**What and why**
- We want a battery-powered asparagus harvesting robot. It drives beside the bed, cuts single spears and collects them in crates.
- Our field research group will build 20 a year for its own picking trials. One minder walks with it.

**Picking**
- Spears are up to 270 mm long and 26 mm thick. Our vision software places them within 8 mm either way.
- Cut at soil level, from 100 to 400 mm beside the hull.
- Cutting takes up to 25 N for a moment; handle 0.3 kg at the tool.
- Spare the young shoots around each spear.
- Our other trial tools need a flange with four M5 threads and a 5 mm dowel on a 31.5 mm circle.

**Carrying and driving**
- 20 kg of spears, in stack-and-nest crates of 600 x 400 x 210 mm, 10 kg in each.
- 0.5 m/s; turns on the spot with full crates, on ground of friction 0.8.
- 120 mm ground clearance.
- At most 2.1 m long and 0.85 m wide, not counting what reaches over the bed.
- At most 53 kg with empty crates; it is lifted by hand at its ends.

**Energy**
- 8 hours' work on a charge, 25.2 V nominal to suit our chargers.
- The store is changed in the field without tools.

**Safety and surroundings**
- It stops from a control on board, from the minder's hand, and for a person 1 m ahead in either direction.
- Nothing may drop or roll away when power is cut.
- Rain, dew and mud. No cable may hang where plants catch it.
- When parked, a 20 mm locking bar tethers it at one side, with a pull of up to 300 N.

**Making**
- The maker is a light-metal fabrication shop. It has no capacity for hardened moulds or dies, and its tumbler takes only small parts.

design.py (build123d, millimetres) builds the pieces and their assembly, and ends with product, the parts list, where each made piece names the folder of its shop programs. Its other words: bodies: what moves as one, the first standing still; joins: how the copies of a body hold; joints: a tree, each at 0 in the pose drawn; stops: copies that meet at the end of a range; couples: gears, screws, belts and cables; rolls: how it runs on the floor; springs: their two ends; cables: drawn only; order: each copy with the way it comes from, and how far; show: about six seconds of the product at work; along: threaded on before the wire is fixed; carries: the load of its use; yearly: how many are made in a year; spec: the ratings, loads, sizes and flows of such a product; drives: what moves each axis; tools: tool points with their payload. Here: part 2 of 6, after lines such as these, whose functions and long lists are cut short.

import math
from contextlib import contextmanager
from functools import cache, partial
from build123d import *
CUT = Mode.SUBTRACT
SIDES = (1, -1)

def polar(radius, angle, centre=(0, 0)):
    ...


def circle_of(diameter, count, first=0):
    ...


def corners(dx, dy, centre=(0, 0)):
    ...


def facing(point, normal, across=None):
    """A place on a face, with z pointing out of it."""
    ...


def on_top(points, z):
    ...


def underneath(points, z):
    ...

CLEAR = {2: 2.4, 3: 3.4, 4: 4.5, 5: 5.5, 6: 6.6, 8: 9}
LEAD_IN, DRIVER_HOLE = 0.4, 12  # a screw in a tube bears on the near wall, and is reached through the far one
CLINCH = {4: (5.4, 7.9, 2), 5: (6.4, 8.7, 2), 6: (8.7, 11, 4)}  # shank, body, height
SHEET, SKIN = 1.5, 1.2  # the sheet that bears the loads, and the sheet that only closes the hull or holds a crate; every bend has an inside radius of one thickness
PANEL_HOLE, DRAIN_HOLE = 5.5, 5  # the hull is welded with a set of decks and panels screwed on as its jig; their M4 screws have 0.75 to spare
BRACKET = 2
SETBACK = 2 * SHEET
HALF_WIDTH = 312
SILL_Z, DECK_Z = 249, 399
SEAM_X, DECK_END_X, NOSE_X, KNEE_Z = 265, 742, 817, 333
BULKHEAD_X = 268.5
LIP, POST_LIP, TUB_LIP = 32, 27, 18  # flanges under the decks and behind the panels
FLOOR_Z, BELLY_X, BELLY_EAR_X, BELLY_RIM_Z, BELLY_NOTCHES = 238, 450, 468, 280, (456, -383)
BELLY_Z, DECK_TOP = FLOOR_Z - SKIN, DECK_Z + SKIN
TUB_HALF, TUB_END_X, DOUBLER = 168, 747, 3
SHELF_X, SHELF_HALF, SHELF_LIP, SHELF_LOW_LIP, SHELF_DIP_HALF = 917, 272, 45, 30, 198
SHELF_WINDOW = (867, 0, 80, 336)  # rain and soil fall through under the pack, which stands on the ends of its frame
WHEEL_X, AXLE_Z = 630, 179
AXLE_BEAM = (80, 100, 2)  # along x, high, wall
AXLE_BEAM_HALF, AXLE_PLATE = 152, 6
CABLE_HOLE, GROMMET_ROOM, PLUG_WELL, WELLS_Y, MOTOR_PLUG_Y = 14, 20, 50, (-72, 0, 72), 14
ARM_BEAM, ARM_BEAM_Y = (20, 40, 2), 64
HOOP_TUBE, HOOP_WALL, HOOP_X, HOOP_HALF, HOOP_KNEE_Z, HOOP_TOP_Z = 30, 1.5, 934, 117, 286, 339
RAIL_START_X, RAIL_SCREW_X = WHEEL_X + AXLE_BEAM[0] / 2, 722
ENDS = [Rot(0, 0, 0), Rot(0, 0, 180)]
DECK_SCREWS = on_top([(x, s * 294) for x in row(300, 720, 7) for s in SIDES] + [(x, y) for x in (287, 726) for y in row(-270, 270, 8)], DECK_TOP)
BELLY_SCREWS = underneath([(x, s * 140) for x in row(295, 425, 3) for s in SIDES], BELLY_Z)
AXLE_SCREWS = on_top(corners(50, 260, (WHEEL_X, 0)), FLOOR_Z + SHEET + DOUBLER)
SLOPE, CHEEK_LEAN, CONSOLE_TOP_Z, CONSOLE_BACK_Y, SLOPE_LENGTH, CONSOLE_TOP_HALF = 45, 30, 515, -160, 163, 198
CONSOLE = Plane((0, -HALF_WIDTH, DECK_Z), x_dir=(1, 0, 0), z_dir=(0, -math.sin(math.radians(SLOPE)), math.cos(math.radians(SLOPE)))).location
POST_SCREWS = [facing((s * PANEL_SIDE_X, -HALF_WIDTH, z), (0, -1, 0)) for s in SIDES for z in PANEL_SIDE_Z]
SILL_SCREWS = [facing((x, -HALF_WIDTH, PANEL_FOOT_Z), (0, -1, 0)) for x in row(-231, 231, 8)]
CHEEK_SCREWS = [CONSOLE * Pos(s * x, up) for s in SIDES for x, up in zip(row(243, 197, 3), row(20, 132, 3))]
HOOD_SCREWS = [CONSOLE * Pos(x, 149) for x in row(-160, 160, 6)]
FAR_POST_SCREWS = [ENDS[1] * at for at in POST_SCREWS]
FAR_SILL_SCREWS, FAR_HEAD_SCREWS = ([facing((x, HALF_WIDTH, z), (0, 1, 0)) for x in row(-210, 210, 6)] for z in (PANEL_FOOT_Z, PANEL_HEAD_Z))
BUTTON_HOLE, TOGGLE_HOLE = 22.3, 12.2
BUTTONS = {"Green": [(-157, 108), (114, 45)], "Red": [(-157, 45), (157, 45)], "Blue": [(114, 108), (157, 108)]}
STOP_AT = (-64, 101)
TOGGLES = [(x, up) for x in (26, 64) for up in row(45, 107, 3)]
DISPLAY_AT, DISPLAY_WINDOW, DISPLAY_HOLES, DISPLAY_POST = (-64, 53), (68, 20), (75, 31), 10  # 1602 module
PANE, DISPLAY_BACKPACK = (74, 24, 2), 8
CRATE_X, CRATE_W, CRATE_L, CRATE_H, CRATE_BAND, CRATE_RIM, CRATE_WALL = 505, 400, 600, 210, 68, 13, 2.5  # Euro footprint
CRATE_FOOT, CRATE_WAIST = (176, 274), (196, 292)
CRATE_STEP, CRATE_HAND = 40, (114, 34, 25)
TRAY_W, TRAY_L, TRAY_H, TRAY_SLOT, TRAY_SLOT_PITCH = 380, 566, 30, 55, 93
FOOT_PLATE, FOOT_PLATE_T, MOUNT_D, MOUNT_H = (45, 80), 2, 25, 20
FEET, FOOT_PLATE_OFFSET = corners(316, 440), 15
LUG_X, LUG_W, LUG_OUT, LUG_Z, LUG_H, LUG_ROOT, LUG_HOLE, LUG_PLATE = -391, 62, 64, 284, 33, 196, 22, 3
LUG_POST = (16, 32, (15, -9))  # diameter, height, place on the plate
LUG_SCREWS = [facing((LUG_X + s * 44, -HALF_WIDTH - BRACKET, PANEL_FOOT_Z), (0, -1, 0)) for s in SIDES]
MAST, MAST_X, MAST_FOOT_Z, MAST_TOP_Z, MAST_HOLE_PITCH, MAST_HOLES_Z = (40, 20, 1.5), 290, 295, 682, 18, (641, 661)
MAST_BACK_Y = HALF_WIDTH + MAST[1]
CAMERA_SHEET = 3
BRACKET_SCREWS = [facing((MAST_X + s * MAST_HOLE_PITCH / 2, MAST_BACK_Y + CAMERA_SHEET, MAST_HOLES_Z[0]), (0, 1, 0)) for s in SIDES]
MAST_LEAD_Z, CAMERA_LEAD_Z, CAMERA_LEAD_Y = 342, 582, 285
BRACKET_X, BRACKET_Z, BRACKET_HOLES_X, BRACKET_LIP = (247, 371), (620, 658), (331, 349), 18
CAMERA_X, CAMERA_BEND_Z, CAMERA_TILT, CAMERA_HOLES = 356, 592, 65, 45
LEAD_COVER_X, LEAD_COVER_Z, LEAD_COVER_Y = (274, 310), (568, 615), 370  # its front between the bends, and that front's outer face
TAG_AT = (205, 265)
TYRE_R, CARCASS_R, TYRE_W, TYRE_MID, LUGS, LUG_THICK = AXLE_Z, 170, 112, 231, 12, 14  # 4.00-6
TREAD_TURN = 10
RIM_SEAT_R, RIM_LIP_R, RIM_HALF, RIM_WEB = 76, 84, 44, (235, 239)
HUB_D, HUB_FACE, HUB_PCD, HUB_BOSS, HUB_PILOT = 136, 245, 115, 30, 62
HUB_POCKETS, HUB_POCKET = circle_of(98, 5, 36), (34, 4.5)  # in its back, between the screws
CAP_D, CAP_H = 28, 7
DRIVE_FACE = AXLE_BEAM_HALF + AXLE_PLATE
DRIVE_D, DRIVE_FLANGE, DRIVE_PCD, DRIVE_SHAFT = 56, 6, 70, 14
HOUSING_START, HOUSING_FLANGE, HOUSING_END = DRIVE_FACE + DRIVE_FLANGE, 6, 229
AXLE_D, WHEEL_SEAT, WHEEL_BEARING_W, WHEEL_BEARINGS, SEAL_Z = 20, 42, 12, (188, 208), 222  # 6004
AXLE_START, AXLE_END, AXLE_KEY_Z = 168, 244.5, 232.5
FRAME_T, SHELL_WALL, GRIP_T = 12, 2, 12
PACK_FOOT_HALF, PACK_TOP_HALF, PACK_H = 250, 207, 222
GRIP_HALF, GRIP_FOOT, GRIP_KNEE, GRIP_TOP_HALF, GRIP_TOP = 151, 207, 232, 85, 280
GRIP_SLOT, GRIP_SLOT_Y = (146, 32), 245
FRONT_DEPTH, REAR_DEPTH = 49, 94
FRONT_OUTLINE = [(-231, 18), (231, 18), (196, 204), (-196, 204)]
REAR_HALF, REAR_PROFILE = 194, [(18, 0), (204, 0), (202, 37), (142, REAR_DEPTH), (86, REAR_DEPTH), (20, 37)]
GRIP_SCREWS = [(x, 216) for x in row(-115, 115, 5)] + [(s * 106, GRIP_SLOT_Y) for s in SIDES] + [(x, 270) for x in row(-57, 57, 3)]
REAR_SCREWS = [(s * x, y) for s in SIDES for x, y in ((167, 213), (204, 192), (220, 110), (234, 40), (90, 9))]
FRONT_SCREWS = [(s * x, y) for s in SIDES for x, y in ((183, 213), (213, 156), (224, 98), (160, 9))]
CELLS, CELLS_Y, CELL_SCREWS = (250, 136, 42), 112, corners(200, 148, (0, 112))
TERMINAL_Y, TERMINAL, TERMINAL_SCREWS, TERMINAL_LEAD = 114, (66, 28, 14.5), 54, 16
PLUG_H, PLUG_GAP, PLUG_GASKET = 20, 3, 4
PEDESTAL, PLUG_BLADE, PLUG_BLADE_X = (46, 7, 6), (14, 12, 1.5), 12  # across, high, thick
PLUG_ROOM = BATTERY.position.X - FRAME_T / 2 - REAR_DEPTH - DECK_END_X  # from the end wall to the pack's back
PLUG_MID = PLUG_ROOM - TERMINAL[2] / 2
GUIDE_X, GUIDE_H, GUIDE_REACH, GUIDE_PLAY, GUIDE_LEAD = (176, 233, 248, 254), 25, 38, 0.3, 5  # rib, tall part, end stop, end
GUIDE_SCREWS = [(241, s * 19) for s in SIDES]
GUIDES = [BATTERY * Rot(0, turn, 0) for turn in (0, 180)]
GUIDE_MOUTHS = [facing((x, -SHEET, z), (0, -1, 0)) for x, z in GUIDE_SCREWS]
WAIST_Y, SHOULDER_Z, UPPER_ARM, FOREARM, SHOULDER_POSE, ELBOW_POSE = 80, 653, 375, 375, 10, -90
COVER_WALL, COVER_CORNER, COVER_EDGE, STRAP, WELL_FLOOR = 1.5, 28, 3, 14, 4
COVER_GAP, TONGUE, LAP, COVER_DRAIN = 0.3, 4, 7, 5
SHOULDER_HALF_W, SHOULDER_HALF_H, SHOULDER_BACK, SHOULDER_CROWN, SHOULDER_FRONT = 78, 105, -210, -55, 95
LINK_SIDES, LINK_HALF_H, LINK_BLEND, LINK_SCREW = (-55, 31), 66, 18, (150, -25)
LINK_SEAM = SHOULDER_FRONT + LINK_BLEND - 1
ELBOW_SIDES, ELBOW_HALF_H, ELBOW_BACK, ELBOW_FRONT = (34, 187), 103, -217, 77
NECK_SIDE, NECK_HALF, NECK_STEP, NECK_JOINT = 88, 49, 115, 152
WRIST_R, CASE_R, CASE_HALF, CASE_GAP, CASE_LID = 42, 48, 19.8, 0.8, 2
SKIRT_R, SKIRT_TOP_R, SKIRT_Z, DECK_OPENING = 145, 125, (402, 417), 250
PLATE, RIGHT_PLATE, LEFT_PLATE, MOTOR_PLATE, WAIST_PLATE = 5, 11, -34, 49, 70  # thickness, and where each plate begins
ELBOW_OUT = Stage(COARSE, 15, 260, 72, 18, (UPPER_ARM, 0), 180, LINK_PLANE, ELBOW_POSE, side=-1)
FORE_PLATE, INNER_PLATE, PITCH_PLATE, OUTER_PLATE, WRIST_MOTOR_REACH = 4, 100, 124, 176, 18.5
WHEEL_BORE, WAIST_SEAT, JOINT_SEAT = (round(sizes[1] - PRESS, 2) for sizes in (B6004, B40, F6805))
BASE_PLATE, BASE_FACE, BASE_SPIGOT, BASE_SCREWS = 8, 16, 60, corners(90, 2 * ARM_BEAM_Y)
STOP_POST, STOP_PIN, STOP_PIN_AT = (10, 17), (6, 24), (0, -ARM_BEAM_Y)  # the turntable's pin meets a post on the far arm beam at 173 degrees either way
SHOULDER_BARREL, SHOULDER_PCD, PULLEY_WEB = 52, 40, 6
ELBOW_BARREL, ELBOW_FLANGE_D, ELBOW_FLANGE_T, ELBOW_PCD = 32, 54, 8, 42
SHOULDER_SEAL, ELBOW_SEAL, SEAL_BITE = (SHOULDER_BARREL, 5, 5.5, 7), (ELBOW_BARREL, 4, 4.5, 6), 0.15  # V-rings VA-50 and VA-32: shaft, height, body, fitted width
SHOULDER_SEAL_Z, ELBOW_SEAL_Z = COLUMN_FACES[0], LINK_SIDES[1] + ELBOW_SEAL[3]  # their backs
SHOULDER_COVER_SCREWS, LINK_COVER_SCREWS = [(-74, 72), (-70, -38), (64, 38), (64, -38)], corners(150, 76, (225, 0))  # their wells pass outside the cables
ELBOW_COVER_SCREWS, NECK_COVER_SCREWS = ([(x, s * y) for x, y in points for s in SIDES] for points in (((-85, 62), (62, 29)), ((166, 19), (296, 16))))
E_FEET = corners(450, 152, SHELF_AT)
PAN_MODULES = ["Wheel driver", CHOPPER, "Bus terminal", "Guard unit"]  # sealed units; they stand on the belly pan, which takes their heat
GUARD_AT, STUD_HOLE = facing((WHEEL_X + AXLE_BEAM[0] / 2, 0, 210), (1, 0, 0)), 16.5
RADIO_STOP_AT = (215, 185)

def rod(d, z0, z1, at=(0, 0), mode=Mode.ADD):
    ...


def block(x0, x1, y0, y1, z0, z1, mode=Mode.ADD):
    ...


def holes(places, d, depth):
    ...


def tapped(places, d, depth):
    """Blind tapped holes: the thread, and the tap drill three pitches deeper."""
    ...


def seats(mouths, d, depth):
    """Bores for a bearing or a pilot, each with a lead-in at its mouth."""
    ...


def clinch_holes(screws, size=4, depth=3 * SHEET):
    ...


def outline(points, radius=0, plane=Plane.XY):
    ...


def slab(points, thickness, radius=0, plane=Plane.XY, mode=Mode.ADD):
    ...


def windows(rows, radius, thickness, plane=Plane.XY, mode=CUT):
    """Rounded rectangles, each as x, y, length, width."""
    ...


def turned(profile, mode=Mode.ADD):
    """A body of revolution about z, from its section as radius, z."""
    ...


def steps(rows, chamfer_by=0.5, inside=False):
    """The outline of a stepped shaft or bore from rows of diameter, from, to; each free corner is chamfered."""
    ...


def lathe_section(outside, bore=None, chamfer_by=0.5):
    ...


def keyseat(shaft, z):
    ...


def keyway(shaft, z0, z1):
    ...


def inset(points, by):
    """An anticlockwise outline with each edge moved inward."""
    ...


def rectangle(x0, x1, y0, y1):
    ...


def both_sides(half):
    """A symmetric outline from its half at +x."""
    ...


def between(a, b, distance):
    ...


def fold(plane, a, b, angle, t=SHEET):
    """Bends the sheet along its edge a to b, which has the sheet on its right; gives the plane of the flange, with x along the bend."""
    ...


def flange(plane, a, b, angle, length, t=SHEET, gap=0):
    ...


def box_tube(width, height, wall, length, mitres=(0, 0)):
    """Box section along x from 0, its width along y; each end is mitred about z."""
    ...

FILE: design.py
def make_shelf():
    floor = Plane.XY.offset(SILL_Z)
    a, b, c, d = inset([(NOSE_X, -HALF_WIDTH), (SHELF_X, -SHELF_HALF), (SHELF_X, SHELF_HALF), (NOSE_X, HALF_WIDTH)], [SETBACK, SETBACK, SETBACK, 0])
    half, high, low = c[1] - 0.5, SHELF_LIP - SETBACK, SHELF_LOW_LIP - SETBACK
    with BuildPart() as shelf:
        slab([a, b, c, d], SHEET, plane=floor)
        flange(floor, between(b, a, 0.5), a, 90, high)
        flange(floor, d, between(c, d, 0.5), 90, high)
        front = fold(floor, (c[0], half), (c[0], -half), 90)
        slab([(x + half, y) for x, y in both_sides([(half, 0), (half, high), (SHELF_DIP_HALF, high), (SHELF_DIP_HALF - high + low, low)])], SHEET, plane=front)
        windows([SHELF_WINDOW], 10, SHEET, floor)
        holes([guide * at for guide in GUIDES for at in GUIDE_MOUTHS], PANEL_HOLE, SHEET)  # the guides are set on a seated pack
    return shelf.part


BEAM_FRAME = facing((WHEEL_X, -AXLE_BEAM_HALF, FLOOR_Z - AXLE_BEAM[1] / 2), (0, 0, 1), (0, 1, 0))
BEAM_NUT_HOLES = [BEAM_FRAME.inverse() * at * Pos(0, 0, -SHEET - DOUBLER) for at in AXLE_SCREWS]
BEAM_GUARD_HOLE = [BEAM_FRAME.inverse() * GUARD_AT]
BEAM_PLUG_WELL = on_top([(AXLE_BEAM_HALF + y, 0) for y in WELLS_Y], AXLE_BEAM[1] / 2)


def make_axle_beam():
    with BuildPart() as beam:
        add(box_tube(*AXLE_BEAM, 2 * AXLE_BEAM_HALF))
        holes(BEAM_PLUG_WELL, PLUG_WELL, AXLE_BEAM[2])
        holes(BEAM_GUARD_HOLE, STUD_HOLE, AXLE_BEAM[2])
        clinch_holes(BEAM_NUT_HOLES, 6, AXLE_BEAM[2])
    return beam.part


def make_axle_plate():
    top = FLOOR_Z - AXLE_Z
    with BuildPart() as plate:
        slab(rectangle(top - AXLE_BEAM[1], top, -AXLE_BEAM[0] / 2, AXLE_BEAM[0] / 2), AXLE_PLATE, 1)
        rod(DRIVE_D + 1, 0, AXLE_PLATE, mode=CUT)
        holes(on_top(circle_of(DRIVE_PCD, 4, 45), AXLE_PLATE), 5, AXLE_PLATE)
    return plate.part


ARM_BEAM_HOLES = [Pos(BULKHEAD_X + s * BASE_SCREWS[0][0], 0, ARM_BEAM[1] / 2) for s in SIDES]


def make_arm_beam():
    with BuildPart() as beam:
        add(box_tube(*ARM_BEAM, 2 * BULKHEAD_X))
        holes(ARM_BEAM_HOLES, CLEAR[6], ARM_BEAM[1])
        holes(ARM_BEAM_HOLES, DRIVER_HOLE, ARM_BEAM[2])
    return beam.part


def make_stop_post():
    with BuildPart() as post:
        rod(STOP_POST[0], 0, STOP_POST[1])
    return post.part


def make_centre_deck():
    top, edge = Plane((0, 0, DECK_Z), x_dir=(-1, 0, 0), z_dir=(0, 0, -1)), HALF_WIDTH - SHEET - 2 * SKIN
    half, reach = BULKHEAD_X + SHEET - POST_LIP - 1, BULKHEAD_X + 0.6  # it meets the bulkheads in their bends
    with BuildPart() as deck:
        slab(rectangle(-reach, reach, CONSOLE_BACK_Y, edge), SKIN, plane=top)
        flange(top, (-half, edge), (half, edge), 90, 24, SKIN)
        holes([Pos(0, WAIST_Y, DECK_Z)], DECK_OPENING, SKIN)
        holes(on_top([TAG_AT, RADIO_STOP_AT], DECK_Z), STUD_HOLE, SKIN)
        clinch_holes(FAR_HEAD_SCREWS)
    return deck.part


def cheek_x(z):
    """The outer face of the console's cheek at that height."""
    return BULKHEAD_X - (z - DECK_Z + SETBACK) * math.tan(math.radians(CHEEK_LEAN))


def under_panel_y(z):
    """The back of the console panel's slope at that height."""
    return -HALF_WIDTH + SHEET / math.sin(math.radians(SLOPE)) + (z - DECK_Z) / math.tan(math.radians(SLOPE))


def make_console_hood():
    top = Plane((0, 0, CONSOLE_TOP_Z), x_dir=(-1, 0, 0), z_dir=(0, 0, -1))
    inner = lambda z: cheek_x(z) - SHEET / math.cos(math.radians(CHEEK_LEAN))
    half, lip = inner(CONSOLE_TOP_Z), 169
    front, back = under_panel_y(CONSOLE_TOP_Z) + 2 * SKIN * math.tan(math.radians(SLOPE / 2)), CONSOLE_BACK_Y - 2 * SKIN
    drop, foot = CONSOLE_TOP_Z - SKIN - DECK_Z, inner(DECK_Z - SKIN)
    with BuildPart() as hood:
        slab(rectangle(-half, half, front, back), SKIN, plane=top)
        flange(top, (lip, front), (-lip, front), SLOPE, 24, SKIN)
        wall = fold(top, (-half, back), (half, back), 90, SKIN)
        slab([(0, 0), (2 * half, 0), (half + foot, drop), (half - foot, drop)], SKIN, plane=wall)
        clinch_holes(HOOD_SCREWS)
    return hood.part


@cache
def make_right_cheek():
    lean, slope, foot_z = math.radians(CHEEK_LEAN), math.radians(SLOPE), DECK_Z - SETBACK
    face = Plane((BULKHEAD_X, 0, foot_z), x_dir=(0, -1, 0), z_dir=(-math.cos(lean), 0, -math.sin(lean)))
    rise, angle = (CONSOLE_TOP_Z - foot_z) / math.cos(lean), math.acos(math.sin(lean) * math.cos(slope))
    heel, toe, peak, nape = inset([(-CONSOLE_BACK_Y, 0), (-under_panel_y(foot_z), 0), (-under_panel_y(CONSOLE_TOP_Z), rise), (-CONSOLE_BACK_Y, rise)], [0, SETBACK * math.tan(angle / 2), 0, 0])
    low, high = between(toe, peak, 7), between(peak, toe, 4)
    length = math.dist(low, high)
    with BuildPart() as cheek:
        slab([heel, (low[0], 0), low, peak, nape], SHEET, plane=face)
        lip = fold(face, high, low, math.degrees(angle))
        slab([(0, 0), (length, 0), (length - 10, 23), (0, 23)], SHEET, plane=lip)
        clinch_holes(CHEEK_SCREWS[:3])
    return cheek.part


def make_left_cheek():
    with BuildPart() as cheek:
        add(make_right_cheek())
        mirror(about=Plane.YZ, mode=Mode.REPLACE)
    return cheek.part


def make_console_panel():
    face, half = Plane((0, -HALF_WIDTH, 0), x_dir=(-1, 0, 0), z_dir=(0, 1, 0)), SEAM_X - 0.5
    setback = SETBACK * math.tan(math.radians((90 - SLOPE) / 2))
    with BuildPart() as panel:
        slab(rectangle(-half, half, SILL_Z, DECK_Z - setback), SHEET, plane=face)
        slope = fold(face, (-half, DECK_Z - setback), (half, DECK_Z - setback), 90 - SLOPE)
        slab([(x + half, y) for x, y in both_sides([(half, 0), (CONSOLE_TOP_HALF, SLOPE_LENGTH - setback)])], SHEET, plane=slope)
        holes(POST_SCREWS + SILL_SCREWS + CHEEK_SCREWS + HOOD_SCREWS, PANEL_HOLE, SHEET)
        holes([CONSOLE * Pos(*p) for p in sum(BUTTONS.values(), [STOP_AT])], BUTTON_HOLE, SHEET)
        holes([CONSOLE * Pos(*p) for p in TOGGLES], TOGGLE_HOLE, SHEET)
        holes([CONSOLE * Pos(*p) for p in corners(*DISPLAY_HOLES, DISPLAY_AT)], CLEAR[3], SHEET)
        windows([(*DISPLAY_AT, *DISPLAY_WINDOW)], 1, -SHEET, Plane(CONSOLE))
    return panel.part


def make_display_pane():
    with BuildPart() as pane:
        windows([(0, 0, *PANE[:2])], 2, PANE[2], mode=Mode.ADD)
    return pane.part


def make_far_panel():
    with BuildPart() as panel:
        slab(rectangle(0.5 - SEAM_X, SEAM_X - 0.5, SILL_Z, DECK_Z), SKIN, 2, Plane.XZ.offset(SHEET - SKIN - HALF_WIDTH))
        holes(FAR_POST_SCREWS + FAR_SILL_SCREWS + FAR_HEAD_SCREWS, PANEL_HOLE, SHEET)
    return panel.part


def make_deck():
    with BuildPart() as deck:
        slab(rectangle(BULKHEAD_X, DECK_END_X, 1 - HALF_WIDTH, HALF_WIDTH - 1), SKIN, 2, Plane.XY.offset(DECK_Z))
        holes(DECK_SCREWS, PANEL_HOLE, SKIN)
        holes([Pos(CRATE_X + x, y, DECK_TOP) for x, y in FEET], CLEAR[6], SKIN)
    return deck.part


def make_belly_pan():
    """Its rims end under the side skins, and rise only behind the two panels and at the lug, so that it goes in freely."""
    floor, edge, ear = Plane.XY.offset(BELLY_Z), HALF_WIDTH - SHEET - 2 * SKIN, BELLY_EAR_X
    low, high = (z - BELLY_Z - 2 * SKIN for z in (SILL_Z - 0.5, BELLY_RIM_Z))
    bay = BULKHEAD_X + SHEET - POST_LIP - 1
    with BuildPart() as pan:
        slab(both_sides([(ear, -edge), (ear, 14 - edge), (BELLY_X, 14 - edge), (BELLY_X, edge - 14), (ear, edge - 14), (ear, edge)]), SKIN, plane=floor)
        for s, tabs in zip(SIDES, ([(0, bay)], [(0, bay), (-LUG_X, 54)])):
            rim = flange(floor, (-s * ear, s * edge), (s * ear, s * edge), 90, low, SKIN)
            for middle, half in tabs:
                slab(rectangle(ear + middle - half, ear + middle + half, low, high), SKIN, plane=rim)
        with Locations(*[end * Pos(x, -edge, BELLY_Z) for end in ENDS for x in BELLY_NOTCHES]):
            Box(9, 10, 12, mode=CUT)  # notches through the bend
        windows([(x, y, 152, 110) for x, y in corners(724, 474)], 15, SKIN, floor)  # mud falls out of the wheel wells
        holes(underneath(corners(500, 590) + [(s * 360, 0) for s in SIDES], BELLY_Z), DRAIN_HOLE, SKIN)
        holes([end * at for end in ENDS for at in BELLY_SCREWS], PANEL_HOLE, SKIN)
        holes(underneath(E_FEET, BELLY_Z), CLEAR[4], SKIN)
        holes([at for name in PAN_MODULES for at in module_seats(name, BELLY_Z)], CLEAR[3], SKIN)
        clinch_holes(SILL_SCREWS + FAR_SILL_SCREWS)
        clinch_holes(LUG_SCREWS, 5, 6)
    return pan.part


def make_crate_tray():
    x, y = TRAY_W / 2 - 2 * SKIN, TRAY_L / 2 - 2 * SKIN
    with BuildPart() as tray:
        slab(rectangle(-x, x, -y, y), SKIN)
        for turn, along, out, slots in ((0, x, y, 4), (90, y, x, 6), (180, x, y, 4), (270, y, x, 6)):
            side = Plane.XY.rotated((0, 0, turn))
            flange(side, (-along, out), (along, out), 90, TRAY_H - 2 * SKIN, SKIN, 0.5)
            with Locations(*[side.location * Pos((k - (slots - 1) / 2) * TRAY_SLOT_PITCH, out + 1, 3) for k in range(slots)]):
                Box(TRAY_SLOT, 8, 6, mode=CUT)  # drain slots through the bend
        windows([(0, 0, 284, 496)], 25, SKIN)  # the crate stands on its rim
        holes(on_top(FEET, SKIN), CLEAR[6], SKIN)
    return tray.part


def make_foot_plate():
    with BuildPart() as plate:
        windows([(0, FOOT_PLATE_OFFSET, *FOOT_PLATE)], 3, FOOT_PLATE_T, mode=Mode.ADD)
        rod(CLEAR[6], 0, FOOT_PLATE_T, mode=CUT)
    return plate.part


HOOP_FOOT_Z = FLOOR_Z - HOOP_TUBE
HOOP_RISE = HOOP_TOP_Z - HOOP_KNEE_Z
HOOP_LENGTHS = {"rail": HOOP_X - HOOP_TUBE / 2 - RAIL_START_X, "leg": HOOP_KNEE_Z - HOOP_FOOT_Z, "brace": HOOP_RISE * math.sqrt(2), "bar": 2 * (HOOP_HALF - HOOP_RISE)}
RAIL_HOLES = underneath([(RAIL_SCREW_X - RAIL_START_X, 0)], -HOOP_TUBE / 2)
HOOP_MITRES = {"rail": (0, 0), "leg": (0, -22.5), "brace": (22.5, -22.5), "bar": (22.5, -22.5)}


def hoop_tube(kind):
    return box_tube(HOOP_TUBE, HOOP_TUBE, HOOP_WALL, HOOP_LENGTHS[kind], HOOP_MITRES[kind])


def make_hoop_rail():
    with BuildPart() as rail:
        add(hoop_tube("rail"))
        holes(RAIL_HOLES, CLEAR[6], HOOP_TUBE)
        holes(RAIL_HOLES, DRIVER_HOLE, HOOP_WALL)
    return rail.part


def make_hoop_leg():
    return hoop_tube("leg")


def make_hoop_brace():
    return hoop_tube("brace")


def make_hoop_bar():
    return hoop_tube("bar")


def make_lug_box():
    face, half = Plane((0, -LUG_OUT, 0), x_dir=(-1, 0, 0), z_dir=(0, 1, 0)), LUG_W / 2 - 2 * BRACKET
    leg_length = LUG_OUT - 4 * BRACKET
    with BuildPart() as box:
        slab(rectangle(-half, half, -LUG_H, 0), BRACKET, plane=face)
        for a, b in (((half, 0), (half, -LUG_H)), ((-half, -LUG_H), (-half, 0))):
            leg = flange(face, a, b, 90, leg_length, BRACKET)
            flange(leg, (0, leg_length), (LUG_H, leg_length), -90, 19, BRACKET)
        holes([facing((0, -LUG_OUT, -LUG_H / 2), (0, -1, 0))], LUG_HOLE, BRACKET)
        holes([facing((LUG_W / 2, -LUG_OUT / 2, -LUG_H / 2), (1, 0, 0))], LUG_HOLE, LUG_W)
        holes([Pos(-LUG_X, HALF_WIDTH, -LUG_Z) * at for at in LUG_SCREWS], CLEAR[5], BRACKET)
    return box.part


def make_lug_plate():
    with BuildPart() as plate:
        slab(both_sides([(LUG_W / 2, -LUG_OUT), (LUG_ROOT / 2, -5), (LUG_ROOT / 2, 0)]), LUG_PLATE)
        fillet(plate.edges().filter_by(Axis.Z).filter_by_position(Axis.Y, -LUG_OUT, -1), 6)
        rod(LUG_HOLE, 0, LUG_PLATE, (0, -LUG_OUT / 2), CUT)
    return plate.part


def make_lug_post():
    with BuildPart() as post:
        Cylinder(LUG_POST[0] / 2, LUG_POST[1], align=(Align.CENTER, Align.CENTER, Align.MIN))
    return post.part


MAST_HOLES = on_top([(z - MAST_FOOT_Z, s * MAST_HOLE_PITCH / 2) for z in MAST_HOLES_Z for s in SIDES], MAST[1] / 2)
MAST_INLET, MAST_OUTLET = underneath([(MAST_LEAD_Z - MAST_FOOT_Z, 0)], -MAST[1] / 2), on_top([(CAMERA_LEAD_Z - MAST_FOOT_Z, 0)], MAST[1] / 2)  # camera lead


def make_mast():
    with BuildPart() as mast:
        add(box_tube(*MAST, MAST_TOP_Z - MAST_FOOT_Z))
        holes(MAST_HOLES, CLINCH[5][0], MAST[1])
        holes(MAST_INLET, GROMMET_ROOM, MAST[2])
        holes(MAST_OUTLET, CABLE_HOLE, MAST[2])
    return mast.part


CAMERA_LEG = Pos(CAMERA_X, MAST_BACK_Y + 2 * CAMERA_SHEET, CAMERA_BEND_Z) * Rot(180 - CAMERA_TILT, 0, 0)  # on the bend's axis
CAMERA_SEAT = CAMERA_LEG * facing((0, -2 * CAMERA_SHEET, -16), (0, -1, 0), (1, 0, 0))
CAMERA_SCREWS = [CAMERA_SEAT * at for at in underneath([(s * CAMERA_HOLES / 2, 0) for s in SIDES], -CAMERA_SHEET)]


def make_camera_bracket():
    web, top, lip_end = Plane((0, MAST_BACK_Y, 0), x_dir=(-1, 0, 0), z_dir=(0, 1, 0)), BRACKET_Z[1], -MAST_X - MAST[0] / 2 - 2
    x0, x1, leg, bend = -BRACKET_X[1], -BRACKET_X[0], (-CAMERA_X - 32, -CAMERA_X + 32), top - 2 * CAMERA_SHEET
    with BuildPart() as bracket:
        slab([(leg[0], CAMERA_BEND_Z), (leg[1], CAMERA_BEND_Z), (leg[1], BRACKET_Z[0]), (x1, BRACKET_Z[0]), (x1, top), (lip_end + 3, top), (lip_end + 3, bend), (x0, bend), (x0, BRACKET_Z[0]), (leg[0], BRACKET_Z[0])], CAMERA_SHEET, plane=web)
        flange(web, (x0, bend), (lip_end, bend), -90, BRACKET_LIP - CAMERA_SHEET, CAMERA_SHEET)
        flange(web, (leg[1], CAMERA_BEND_Z), (leg[0], CAMERA_BEND_Z), 180 - CAMERA_TILT, 26, CAMERA_SHEET)
        holes([facing((x, MAST_BACK_Y, MAST_HOLES_Z[0]), (0, -1, 0)) for x in (*BRACKET_HOLES_X, *(MAST_X + s * MAST_HOLE_PITCH / 2 for s in SIDES))], CLEAR[5], CAMERA_SHEET)
        holes(CAMERA_SCREWS, CLEAR[3], CAMERA_SHEET)
    return bracket.part


def make_lead_cover():
    """It hangs on the bracket's screws and shuts in the camera's lead; its open side ends just short of the camera."""
    front, (x0, x1), (z0, z1) = Plane.XZ.offset(-LEAD_COVER_Y), LEAD_COVER_X, LEAD_COVER_Z
    depth = LEAD_COVER_Y - SETBACK - MAST_BACK_Y - 1  # water leaves by the gap at the mast
    roof_depth = LEAD_COVER_Y - 2 * SETBACK - MAST_BACK_Y - CAMERA_SHEET
    with BuildPart() as cover:
        slab(rectangle(x0, x1, z0, z1), SHEET, plane=front)
        flange(front, (x0, z0), (x0, z1), 90, depth, gap=0.5)
        flange(front, (x1, z0), (x0, z0), 90, depth, gap=0.5)
        roof = flange(front, (x0, z1), (x1, z1), 90, roof_depth, gap=0.5)
        flange(roof, (0, roof_depth), (x1 - x0 - 1, roof_depth), -90, 31)
        holes([Pos(0, SHEET) * at for at in BRACKET_SCREWS], CLEAR[5], SHEET)
    return cover.part


def crate_outline(share, wall=0):
    """The stack-and-nest plan, from the foot (0) to the band (1): one end is stepped in at the middle, the other at the corners."""
    x, y = (a + (b - a) * share for a, b in zip(CRATE_FOOT, CRATE_WAIST))
    near, far = 122 - 10 * share, 100 + 10 * share
    return inset(both_sides([(near, CRATE_STEP - y), (near, -y), (x, -y), (x, y - CRATE_STEP), (far, y - CRATE_STEP), (far, y)]), wall)


def make_crate():
    waist, x, y = CRATE_H - CRATE_BAND, CRATE_W / 2 - CRATE_RIM, CRATE_L / 2 - CRATE_RIM
    with BuildPart() as crate:
        loft([outline(crate_outline(0), 4), outline(crate_outline(1), 4, Plane.XY.offset(waist))], ruled=True)
        windows([(0, 0, CRATE_W, CRATE_L)], 5, CRATE_BAND, Plane.XY.offset(waist), Mode.ADD)
        loft([outline(crate_outline(7 / waist, CRATE_WALL), 2, Plane.XY.offset(7)), outline(crate_outline(1, CRATE_WALL), 2, Plane.XY.offset(waist + CRATE_WALL))], ruled=True, mode=CUT)
        slab(both_sides([(70, -y), (70, 36 - y), (105, 36 - y), (105, -y), (x, -y), (x, y - 37), (107, y - 37), (107, y)]), CRATE_BAND, 3, Plane.XY.offset(waist + CRATE_WALL), CUT)
        slab(crate_outline(0, 3), 4.5, 2, mode=CUT)  # it stands on a rim
        windows([(0, waist + CRATE_HAND[2], *CRATE_HAND[:2])], 5, CRATE_L, Plane.XZ.offset(-CRATE_L / 2))
    return crate.part


# ================================================================ wheel and drive
def tyre_section(wall):
    half, bead, crown = TYRE_W / 2 - wall, RIM_HALF - 4 - wall, CARCASS_R - wall
    with BuildSketch(Plane.XZ) as section:
        with BuildLine():
            Polyline((RIM_LIP_R, -bead), (RIM_SEAT_R - wall, -bead), (RIM_SEAT_R - wall, bead), (RIM_LIP_R, bead))
            for s in SIDES:
                ThreePointArc((RIM_LIP_R, s * bead), (128, s * half), (crown - 9, s * (half - 2)))
            Polyline((crown - 9, half - 2), (crown, half - 6), (crown, 6 - half), (crown - 9, 2 - half))
        make_face()
    return section.sketch


def make_tyre():
    half = TYRE_W / 2
    with BuildPart() as tread:
        turned([(CARCASS_R - 7, 4 - half), (TYRE_R, 2 - half), (TYRE_R, half - 2), (CARCASS_R - 7, half - 4)])
    with BuildPart() as lug:
        slab([(-LUG_THICK / 2, half), (LUG_THICK / 2, half), (LUG_THICK / 2 + 52, -6), (52 - LUG_THICK / 2, -6)], 50, plane=Plane.YZ.offset(CARCASS_R - 30))
        add(tread.part, rotation=(0, 0, 180), mode=Mode.INTERSECT)
    with BuildPart() as tyre:
        revolve(tyre_section(0), Axis.Z)
        add([Rot(0, 0, TREAD_TURN + k * 360 / LUGS) * lug.part for k in range(LUGS)] + [Rot(0, 0, TREAD_TURN + (k + 0.5) * 360 / LUGS) * mirror(lug.part, Plane.XY, mode=Mode.PRIVATE) for k in range(LUGS)])
        revolve(tyre_section(5), Axis.Z, mode=CUT)  # tubeless, open toward the rim
    return tyre.part


def make_rim():
    web = [z - TYRE_MID for z in RIM_WEB]
    half = [(RIM_LIP_R - 6, RIM_HALF), (RIM_LIP_R, RIM_HALF), (RIM_LIP_R, RIM_HALF - 4), (RIM_SEAT_R, RIM_HALF - 4)]
    with BuildPart() as rim:
        turned([(HUB_PILOT / 2, web[1]), (RIM_SEAT_R - 6, web[1]), (RIM_SEAT_R - 5, 16), (RIM_SEAT_R - 2, RIM_HALF - 3), *half, *[(r, -z) for r, z in half[::-1]], (RIM_SEAT_R - 2, 3 - RIM_HALF), (RIM_SEAT_R - 6, web[0]), (HUB_PILOT / 2, web[0])])
        holes(on_top(circle_of(HUB_PCD, 5), web[1]), CLEAR[6], web[1] - web[0])
    return rim.part


HUB_START = WHEEL_BEARINGS[1] + WHEEL_BEARING_W
HUB_OUTSIDE = [(26.5, HUB_START, HUB_START + 1), (HUB_BOSS, HUB_START + 1, RIM_WEB[0]), (HUB_PILOT - 0.1, RIM_WEB[0], RIM_WEB[1]), (HUB_D, RIM_WEB[1], HUB_FACE)]
HUB_BORE = [(AXLE_D + 0.03, HUB_START, HUB_FACE)]


def make_wheel_hub():
    with BuildPart() as hub:
        turned(lathe_section(HUB_OUTSIDE, HUB_BORE, 0.4))
        keyway(AXLE_D, HUB_START, HUB_FACE)
        holes(on_top(circle_of(HUB_PCD, 5), HUB_FACE), 6, HUB_FACE - RIM_WEB[1])
        holes(underneath(HUB_POCKETS, RIM_WEB[1]), *HUB_POCKET)
    return hub.part


CAP_SINK = 18  # seat of an ISO 10642 M8 head


def make_axle_cap():
    with BuildPart() as cap:
        turned(steps([(CAP_D, 0, CAP_H)]) + [(CAP_SINK / 2, CAP_H), (CLEAR[8] / 2, CAP_H - (CAP_SINK - CLEAR[8]) / 2), (CLEAR[8] / 2, 0)])
    return cap.part


AXLE_OUTSIDE = [(26, AXLE_START, WHEEL_BEARINGS[0]), (AXLE_D, WHEEL_BEARINGS[0], AXLE_END)]
AXLE_SOCKET, AXLE_SLOT, AXLE_HOLLOW, AXLE_THREAD = 22, (5, 19), (12, 50), 16


BEARING_SPACER_OUTSIDE, BEARING_SPACER_BORE = ([(d, 0, WHEEL_BEARINGS[1] - WHEEL_BEARINGS[0] - WHEEL_BEARING_W)] for d in (25, AXLE_D + 0.1))


def make_bearing_spacer():  # the axle's screw clamps the inner rings through it
    with BuildPart() as spacer:
        turned(lathe_section(BEARING_SPACER_OUTSIDE, BEARING_SPACER_BORE, 0.3))
    return spacer.part

def make_axle():
    with BuildPart() as axle:
        turned(lathe_section(AXLE_OUTSIDE))
        seats(underneath([(0, 0)], AXLE_START), DRIVE_SHAFT, AXLE_SOCKET)
        holes(underneath([(0, 0)], AXLE_START), *AXLE_HOLLOW)
        with BuildSketch(Plane.YZ.offset(DRIVE_SHAFT / 2 - 1)):  # takes the gear motor's key
            with Locations((0, AXLE_START)):
                SlotOverall(2 * AXLE_SLOT[1], AXLE_SLOT[0], rotation=90)
        extrude(amount=10, mode=CUT)
        keyseat(AXLE_D, AXLE_KEY_Z)
        tapped([Pos(0, 0, AXLE_END)], 8, AXLE_THREAD)
    return axle.part


WHEEL_HOUSING_OUTSIDE = [(82, HOUSING_START, HOUSING_START + HOUSING_FLANGE), (48, HOUSING_START + HOUSING_FLANGE, HOUSING_END)]
WHEEL_HOUSING_BORE = [(WHEEL_BORE, HOUSING_START, WHEEL_BEARINGS[0] + WHEEL_BEARING_W), (37, WHEEL_BEARINGS[0] + WHEEL_BEARING_W, WHEEL_BEARINGS[1]), (WHEEL_BORE, WHEEL_BEARINGS[1], HOUSING_END)]


def make_wheel_housing():
    with BuildPart() as housing:
        turned(lathe_section(WHEEL_HOUSING_OUTSIDE, WHEEL_HOUSING_BORE))
        holes(on_top(circle_of(DRIVE_PCD, 4, 45), HOUSING_START + HOUSING_FLANGE), CLEAR[5], HOUSING_FLANGE)
    return housing.part


def make_gear_motor():
    with BuildPart() as motor:
        windows([(0, 0, 62, 62)], 6, DRIVE_FLANGE, Plane.XY.offset(DRIVE_FACE), Mode.ADD)
        turned(lathe_section([(44, 4, 32), (DRIVE_D - 2, 32, 96), (DRIVE_D, 96, DRIVE_FACE), (WHEEL_SEAT - 0.05, DRIVE_FACE, HOUSING_START + 2)]))  # encoder and brake, motor, gearbox, pilot
        holes(on_top(circle_of(DRIVE_PCD, 4, 45), HOUSING_START), CLEAR[5], DRIVE_FLANGE)
        rod(DRIVE_SHAFT + 0.1, DRIVE_FACE - 20, HOUSING_START + 2, mode=CUT)
        block(0, DRIVE_D / 2 - 3, -9, 9, MOTOR_PLUG_Y - 8, MOTOR_PLUG_Y + 8)  # keyed socket; it passes the axle plate's hole, and takes its plug afterwards
    return motor.part


def make_gear_motor_shaft():
    with BuildPart() as shaft:
        turned(lathe_section([(DRIVE_SHAFT, DRIVE_FACE - 19.9, AXLE_START + AXLE_SOCKET - 2)]))
        block(0, DRIVE_SHAFT / 2 + 2, -AXLE_SLOT[0] / 2, AXLE_SLOT[0] / 2, AXLE_START, AXLE_START + AXLE_SLOT[1] - AXLE_SLOT[0] / 2)
    return shaft.part


def make_wheel_seal():
    r0, r1 = HUB_BOSS / 2, WHEEL_SEAT / 2
    with BuildPart() as seal:
        turned([(r1, 0), (r1, 7), (r0 + 0.8, 7), (r0 + 0.8, 4), (r0, 2), (r0 + 1, 0.5), (r0 + 2.5, 1), (r0 + 2.5, 5), (r1 - 1.5, 5), (r1 - 1.5, 0)])
    return seal.part


# ================================================================ battery
PACK_OUTLINE = both_sides([(PACK_FOOT_HALF, 0), (PACK_TOP_HALF, PACK_H), (GRIP_HALF + 10, PACK_H), (GRIP_TOP_HALF, GRIP_TOP)])
PACK_CORNER = 12
FRAME_WINDOW, FRAME_SIDE_WINDOW = (0, 111, 184, 186), [(108, 18), (227, 18), (191, 204), (108, 204)]


def pack_flange(thickness, lift=0):
    slab(inset(PACK_OUTLINE, [0] * (len(PACK_OUTLINE) - 1) + [lift]), thickness, PACK_CORNER)
    windows([(0, GRIP_SLOT_Y, *GRIP_SLOT)], 10, thickness)


def make_battery_frame():
    with BuildPart() as frame:
        pack_flange(FRAME_T)
        windows([FRAME_WINDOW], 10, FRAME_T)
        for s in SIDES:
            slab([(s * x, y) for x, y in FRAME_SIDE_WINDOW][::s], FRAME_T, 10, mode=CUT)
        holes(on_top(FRONT_SCREWS + REAR_SCREWS, FRAME_T), 2.6, FRAME_T)
        holes(on_top(GRIP_SCREWS, FRAME_T), CLEAR[4], FRAME_T)
        holes(on_top(CELL_SCREWS, FRAME_T), CLEAR[5], FRAME_T)
    return frame.part


def ridges(part, above):
    """The sharp outward edges over that height."""
    faces_at = {}
    for face in part.faces():
        for edge in face.edges().filter_by(lambda e: e.center().Z > above):
            faces_at.setdefault(edge, []).append(face.normal_at(edge @ 0.5))
    return [edge for edge, (a, b) in faces_at.items() if a.get_angle(b) > 20 and not part.is_inside(edge @ 0.5 + (a - b).normalized() * 0.3)]


@cache
def front_bulge(wall):
    """The front shell's outside, or with a wall the tool that it is formed on."""
    top = FRONT_DEPTH - wall
    recesses = [(rectangle(-9, 9, 49, 178), 4, 3)]  # centre groove, panels, side scoops, top steps: outline, depth, slope
    for s in SIDES:
        for points, depth, slope in ((rectangle(37, 172, 47, 176), 2, 3), ([(185, 92), (250, 48), (250, 166), (185, 162)], 30, 5), (rectangle(55, 160, 190, 230), 9, 2)):
            recesses.append(([(s * x, y) for x, y in points][::s], depth, slope))
    with BuildPart() as bulge:
        extrude(outline(inset(FRONT_OUTLINE, wall), 12 - wall), amount=top, taper=3.5)
        for points, depth, slope in recesses:
            lean = math.atan2(slope, depth)
            grow = wall * math.tan(math.pi / 4 - lean / 2)
            recess = extrude(outline(inset(points, -grow), slope + 3 + grow, Plane.XY.offset(top)), amount=-depth - wall / 20, taper=math.degrees(lean), mode=Mode.PRIVATE)
            add(recess.solid().fillet(2.5, recess.edges().group_by(Axis.Z)[0]) if depth > 5 else recess, mode=CUT)
        fillet(ridges(bulge.part, 3), 3.5 - wall)
    return bulge.part


@cache
def rear_bulge(wall):
    """The rear shell's outside, or with a wall the tool that it is formed on."""
    profile = inset(REAR_PROFILE, [0] + [wall] * 5)
    half = REAR_HALF - wall
    with BuildPart() as bulge:
        slab(profile, 2 * REAR_HALF, plane=Plane.YZ.offset(-REAR_HALF))
        slab(both_sides([(half, 0), (half - 6, REAR_DEPTH + 6)]), PACK_H, plane=Plane.XZ.offset(-PACK_H), mode=Mode.INTERSECT)
        fillet([e for e in bulge.edges() if e.center().Z > 1], 7 - wall)
    return bulge.part


def pack_shell(bulge, screws):
    with BuildPart() as shell:
        pack_flange(SHELL_WALL, 1)  # the pack stands on its frame
        add(bulge(0))
        fillet(shell.edges(Select.NEW).filter_by_position(Axis.Z, 1, 3), 1.5)
        add(bulge(SHELL_WALL), mode=CUT)
        holes(on_top(screws + GRIP_SCREWS, SHELL_WALL), CLEAR[4], SHELL_WALL)
    return shell.part


def make_front_shell():
    return pack_shell(front_bulge, FRONT_SCREWS)


PACK_TERMINAL = Pos(0, TERMINAL_Y, REAR_DEPTH)
PACK_TERMINAL_HOLES = [PACK_TERMINAL * Pos(s * TERMINAL_SCREWS / 2, 0) for s in SIDES]


def make_rear_shell():
    with BuildPart() as shell:
        add(pack_shell(rear_bulge, REAR_SCREWS))
        holes(PACK_TERMINAL_HOLES, CLEAR[4], SHELL_WALL)
        holes([PACK_TERMINAL], TERMINAL_LEAD, SHELL_WALL)
    return shell.part


GRIP_OUTLINE = both_sides([(GRIP_HALF, GRIP_FOOT), (GRIP_HALF, GRIP_KNEE - 4), (GRIP_TOP_HALF, GRIP_TOP)])
GRIP_CORNER, GRIP_EDGE, GRIP_SEAT = 8, 2, (8, 4)


def grip(hole):
    slab(GRIP_OUTLINE, GRIP_T, GRIP_CORNER)
    windows([(0, GRIP_SLOT_Y, *GRIP_SLOT)], 10, GRIP_T)
    chamfer(faces().sort_by(Axis.Z)[-1].edges(), GRIP_EDGE)
    holes(on_top(GRIP_SCREWS, GRIP_T), hole, GRIP_T)


def make_front_grip():
    with BuildPart() as plate:
        grip(3)
    return plate.part


def make_rear_grip():
    with BuildPart() as plate:
        grip(CLEAR[4])
        holes(on_top(GRIP_SCREWS, GRIP_T), *GRIP_SEAT)
    return plate.part


def make_cell_block():
    length, width, height = CELLS
    with BuildPart() as cells:
        windows([(0, CELLS_Y, length, width)], 8, height, mode=Mode.ADD)
        fillet(cells.faces().sort_by(Axis.Z)[-1].edges(), 6)
        windows([(0, CELLS_Y, 140, 70)], 3, -10, mode=Mode.ADD)  # management board and fuse
        windows([(x, y, 18, 22) for x, y in CELL_SCREWS], 4, 10, mode=Mode.ADD)  # ears with inserts, outside the cells' case
        holes(underneath(CELL_SCREWS, 0), 5, 10)
    return cells.part


def make_pack_terminal():
    """Open at the bottom only. Its contacts float in flared slots, so that they neither guide the pack nor bind it."""
    (length, width, height), (across, high, t), play = TERMINAL, PLUG_BLADE, 0.7
    rim, middle = -width / 2, height / 2
    roof = rim + PEDESTAL[1] - PLUG_GAP + 1
    slot = [(middle + z, y) for z, y in both_sides([(2.5, roof), (t / 2, roof + 4), (t / 2, roof + high + 1)])]
    with BuildPart() as terminal:
        windows([(0, 0, length, width)], 3, height, mode=Mode.ADD)
        block(-PEDESTAL[0] / 2 - play, PEDESTAL[0] / 2 + play, rim, roof, middle - PEDESTAL[2] / 2 - play, middle + PEDESTAL[2] / 2 + play, CUT)
        for s in SIDES:
            slab([(y, z) for z, y in slot], across + 2, plane=Plane.YZ.offset(s * PLUG_BLADE_X - across / 2 - 1), mode=CUT)
        holes(underneath([(s * TERMINAL_SCREWS / 2, 0) for s in SIDES], 0), 4, 7)
    return terminal.part


def make_blade_terminal():
    top, (across, high, t) = PLUG_H / 2, PLUG_BLADE
    with BuildPart() as terminal:
        windows([(0, 0, TERMINAL[0], PLUG_H)], 3, PLUG_ROOM - 0.5, mode=Mode.ADD)
        block(-PEDESTAL[0] / 2, PEDESTAL[0] / 2, top, top + PEDESTAL[1], PLUG_MID - PEDESTAL[2] / 2, PLUG_MID + PEDESTAL[2] / 2)
        chamfer(terminal.faces().sort_by(Axis.Y)[-1].edges(), 1)
        for x in (-PLUG_BLADE_X, PLUG_BLADE_X):
            block(x - across / 2, x + across / 2, top, top + PEDESTAL[1] + high, PLUG_MID - t / 2, PLUG_MID + t / 2)
        holes(underneath([(s * TERMINAL_SCREWS / 2, 0) for s in SIDES], 0), 4, 7.5)
    return terminal.part


def make_terminal_gasket():
    with BuildPart() as gasket:
        windows([(0, 0, TERMINAL[0] - 6, TERMINAL[2] - 1)], 2, PLUG_GASKET, mode=Mode.ADD)
        block(-PEDESTAL[0] / 2, PEDESTAL[0] / 2, -PEDESTAL[2] / 2, PEDESTAL[2] / 2, 0, PLUG_GASKET, CUT)
    return gasket.part


def make_pack_guide():
    """It catches a corner of the frame before the blades meet; its ribs lie under the two shells and keep the pack upright."""
    rib, tall, stop, end = GUIDE_X
    slot, under = FRAME_T / 2 + SHELL_WALL + GUIDE_PLAY, FRONT_OUTLINE[0][1] - GUIDE_PLAY
    with BuildPart() as guide:
        block(tall, end, 0, GUIDE_H, -slot - GUIDE_LEAD - 1, slot + GUIDE_LEAD + 1)
        block(rib, tall, 0, under - 2, -slot - 3, slot + 3)
        slab([(0, -GUIDE_REACH), (under + 1.6, -GUIDE_REACH), (under, -slot), (under, slot), (under + 1.6, GUIDE_REACH), (0, GUIDE_REACH)], 5, plane=Plane.YZ.offset(rib))
        for x, z in GUIDE_SCREWS:
            block(x - 5, x + 5, 0, 14, 0, z + math.copysign(5, z))
        for x0, x1, top, lead in ((rib, tall, under, 2), (tall, stop, GUIDE_H, GUIDE_LEAD)):
            side = [(0, slot), (top - 1.6 * lead, slot), (top, slot + lead), (GUIDE_H + 1, slot + lead)]
            slab(side + [(y, -z) for y, z in side[::-1]], x1 - x0, plane=Plane.YZ.offset(x0), mode=CUT)
        slab([(stop, GUIDE_H - 4), (stop + 3, GUIDE_H), (stop, GUIDE_H)], 2 * slot, plane=Plane.XY.offset(-slot), mode=CUT)
        holes([at * Pos(0, 0, -SHEET) for at in GUIDE_MOUTHS], 3.1, 12.5)
    return guide.part


# ================================================================ arm covers
def rounded_prism(sketch, z0, z1, wall):
    """A side outline drawn across the link, with soft edges; with a wall, the room inside it."""
    with BuildPart() as prism:
        with BuildSketch(Plane.XY.offset(z0 + wall)):
            add(sketch)
            if wall:
                offset(amount=-wall, kind=Kind.INTERSECTION)
        extrude(amount=z1 - z0 - 2 * wall)
        if wall < COVER_EDGE:
            fillet(prism.edges().group_by(Axis.Z)[0] + prism.edges().group_by(Axis.Z)[-1], COVER_EDGE - wall)
    return prism.part


def link_body(wall):
    """The link between the two housings; its sides sweep out into the shoulder's."""
    (z0, z1), r = LINK_SIDES, LINK_BLEND + wall
    with BuildPart() as link:
        with BuildSketch(Plane.XZ):
            Polygon(*rectangle(SHOULDER_FRONT - 10, LINK_SEAM, z0 - LINK_BLEND, z1 + LINK_BLEND), align=None)
            Polygon(*rectangle(LINK_SEAM, 2 * UPPER_ARM, z0 + wall, z1 - wall), align=None)
            with Locations((LINK_SEAM, z0 - LINK_BLEND), (LINK_SEAM, z1 + LINK_BLEND)):
                Circle(r, mode=CUT)
        extrude(amount=2 * LINK_HALF_H, both=True)
        with BuildSketch():
            with Locations((UPPER_ARM / 2, 0)):
                SlotCenterToCenter(UPPER_ARM, 2 * (LINK_HALF_H - wall))
        extrude(amount=SHOULDER_HALF_W, both=True, mode=Mode.INTERSECT)
        if wall < COVER_EDGE:
            fillet([e for e in link.edges() - link.edges().filter_by(Axis.Y) - link.edges().filter_by(Axis.Z) if e.center().X > SHOULDER_FRONT], COVER_EDGE - wall)
    return link.part


@cache
def upper_arm_body(wall):
    h, brow = SHOULDER_HALF_H, LINK_HALF_H + 4
    with BuildSketch() as housing:
        with BuildLine():
            Polyline((SHOULDER_CROWN, h), (SHOULDER_BACK, h), (SHOULDER_BACK, -h), (SHOULDER_CROWN, -h))
            for s in SIDES:
                TangentArc((SHOULDER_CROWN, s * h), (SHOULDER_FRONT, s * brow), tangent=(1, 0))
            Line((SHOULDER_FRONT, brow), (SHOULDER_FRONT, -brow))
        make_face()
        fillet(housing.vertices().group_by(Axis.X)[0], COVER_CORNER)
        fillet(housing.vertices().group_by(Axis.X)[-1], 5)
    with BuildPart() as body:
        add(rounded_prism(housing.sketch, -SHOULDER_HALF_W, SHOULDER_HALF_W, wall))
        add(link_body(wall))
        rod(SHOULDER_BARREL + 16 + 2 * wall, SHOULDER_SEAL_Z - SHOULDER_SEAL[3] - wall, SHOULDER_HALF_W, mode=CUT)  # a V-ring's lip runs in this dish
    return body.part


@cache
def forearm_body(wall):
    h = ELBOW_HALF_H
    with BuildSketch() as side:
        with BuildLine():
            Polyline((-40, h), (ELBOW_BACK, h), (ELBOW_BACK, -h), (-40, -h))
            for s in SIDES:
                TangentArc((-40, s * h), (ELBOW_FRONT, s * NECK_HALF), tangent=(1, 0))
                Polyline((ELBOW_FRONT, s * NECK_HALF), (NECK_JOINT + 20, s * NECK_HALF), (FOREARM, s * WRIST_R))
            ThreePointArc((FOREARM, WRIST_R), (FOREARM + WRIST_R, 0), (FOREARM, -WRIST_R))
        make_face()
        fillet(side.vertices().group_by(Axis.X)[0], COVER_CORNER)
        fillet(side.vertices().filter_by_position(Axis.X, ELBOW_FRONT - 1, ELBOW_FRONT + 1), 3)
    with BuildSketch(Plane.XZ) as step:
        Polygon((NECK_STEP - 2, ELBOW_SIDES[0] - 0.5), (NECK_STEP + 2, NECK_SIDE), (2 * FOREARM, NECK_SIDE), (2 * FOREARM, 0), (0, 0), (0, ELBOW_SIDES[0] - 0.5), align=None)
        fillet(step.vertices().filter_by_position(Axis.X, NECK_STEP - 3, NECK_STEP + 3), 27)
        if wall:
            offset(amount=wall, kind=Kind.INTERSECTION)
    with BuildPart() as body:
        add(rounded_prism(side.sketch, *ELBOW_SIDES, wall))
        extrude(step.sketch, amount=2 * h, both=True, mode=CUT)
        rod(ELBOW_BARREL + 2 * (ELBOW_SEAL[1] + wall), ELBOW_SIDES[0], ELBOW_SEAL_Z + wall, mode=CUT)  # holds a V-ring's body
    return body.part


def screw_well(at, wall_z, plate_z):
    """A well for an M4 screw, from a cover's wall to a plate."""
    inward = math.copysign(1, plate_z - wall_z)
    rod(12, wall_z + inward, plate_z, at)
    rod(8.5, wall_z - inward, plate_z - WELL_FLOOR * inward, at, CUT)
    rod(CLEAR[4], wall_z, plate_z, at, CUT)


def cover_half(body, side, x0, x1, screws, wall_z, plate_z, lap=0, lapped=0):
    """One half of a clamshell between x0 and x1, with screw wells from its hidden side to the link's plate. The half at -y has a tongue that enters the other.
    lap: the end (-1 or 1) at which it reaches in under the next cover; lapped: the end at which that one reaches in."""
    free, rows = COVER_WALL + COVER_GAP, []
    if side < 0:
        ends = (x0 + LAP * (lapped < 0), x1 - LAP * (lapped > 0))
        rows += [(1, ends, (-TONGUE, 0)), (free, ends, (0, TONGUE))]
    if lap:
        seam, clear = x1 if lap > 0 else x0, TONGUE + COVER_GAP
        rows += [(1, (seam - lap * TONGUE, seam), (clear, 200) if side > 0 else (-200, 0)), (free, (seam, seam + lap * LAP), (clear, 200) if side > 0 else (-200, TONGUE))]
    linings = []
    for wall, along, across in rows:
        with BuildPart() as lining:
            add(body(wall))
            block(*along, *across, -250, 250, Mode.INTERSECT)
            add(body(2 * COVER_WALL), mode=CUT)
        linings.append(lining.part)
    with BuildPart() as half:
        add(body(0))
        add(body(COVER_WALL), mode=CUT)
        block(x0, x1, 0, side * 200, -250, 250, Mode.INTERSECT)
        for lining in linings:
            add(lining)
        for x, y in screws:
            if y * side > 0:
                screw_well((x, y), wall_z, plate_z)
    return half.part


def drain(point, outward):
    holes([facing(point, outward) * Pos(0, 0, 2)], COVER_DRAIN, 6)


def strap(back, z0, z1):
    """The raised band that laps the seam across the end of a housing."""
    block(back - 1.5, back + 0.5, 0.5, 3, z0 + COVER_EDGE, z1 - COVER_EDGE)
    block(back - 1.5, back - 0.2, 3 - STRAP, 0.5, z0 + COVER_EDGE, z1 - COVER_EDGE)


def shoulder_cover(side):
    with BuildPart() as cover:
        add(cover_half(upper_arm_body, side, SHOULDER_BACK - 5, LINK_SEAM + 1, SHOULDER_COVER_SCREWS, -SHOULDER_HALF_W, LEFT_PLATE, lap=1))
        rod(SHOULDER_BARREL + 3, MOTOR_PLATE, SHOULDER_HALF_W, mode=CUT)
        if side > 0:
            strap(SHOULDER_BACK, -SHOULDER_HALF_W, SHOULDER_HALF_W)
        else:
            rod(64, MOTOR_PLATE, SHOULDER_HALF_W - COVER_WALL, ELBOW_OUT.pinion, CUT)  # the tongue stops short of the elbow's first pulley
            down = 270 - SHOULDER_POSE
            for s in SIDES:
                drain((*polar(COVER_CORNER, down, (SHOULDER_BACK + COVER_CORNER, COVER_CORNER - SHOULDER_HALF_H)), s * (SHOULDER_HALF_W - 10)), (*polar(1, down), 0))
    return cover.part


def link_cover(side):
    with BuildPart() as cover:
        add(cover_half(upper_arm_body, side, LINK_SEAM + 1 + COVER_GAP, 2 * UPPER_ARM, LINK_COVER_SCREWS, LINK_SIDES[0], LEFT_PLATE, lapped=-1))
        rod(ELBOW_BARREL + 3, 0, LINK_SIDES[1], (UPPER_ARM, 0), CUT)
        if side < 0:
            screw_well(LINK_SCREW, LINK_SIDES[1], RIGHT_PLATE + PLATE)
            drain((LINK_SEAM + 2 * LAP, -LINK_HALF_H, sum(LINK_SIDES) / 2), (0, -1, 0))
    return cover.part


def elbow_cover(side):
    with BuildPart() as cover:
        add(cover_half(forearm_body, side, ELBOW_BACK - 5, NECK_JOINT, ELBOW_COVER_SCREWS, ELBOW_SIDES[0], INNER_PLATE, lapped=1))
        rod(ELBOW_BARREL + 3, ELBOW_SIDES[0], ELBOW_SIDES[0] + 10, mode=CUT)
        if side > 0:
            strap(ELBOW_BACK, *ELBOW_SIDES)
        else:
            drain((NECK_STEP, -NECK_HALF / 2, (ELBOW_SIDES[0] + NECK_SIDE) / 2), (1, 0, 0))
    return cover.part
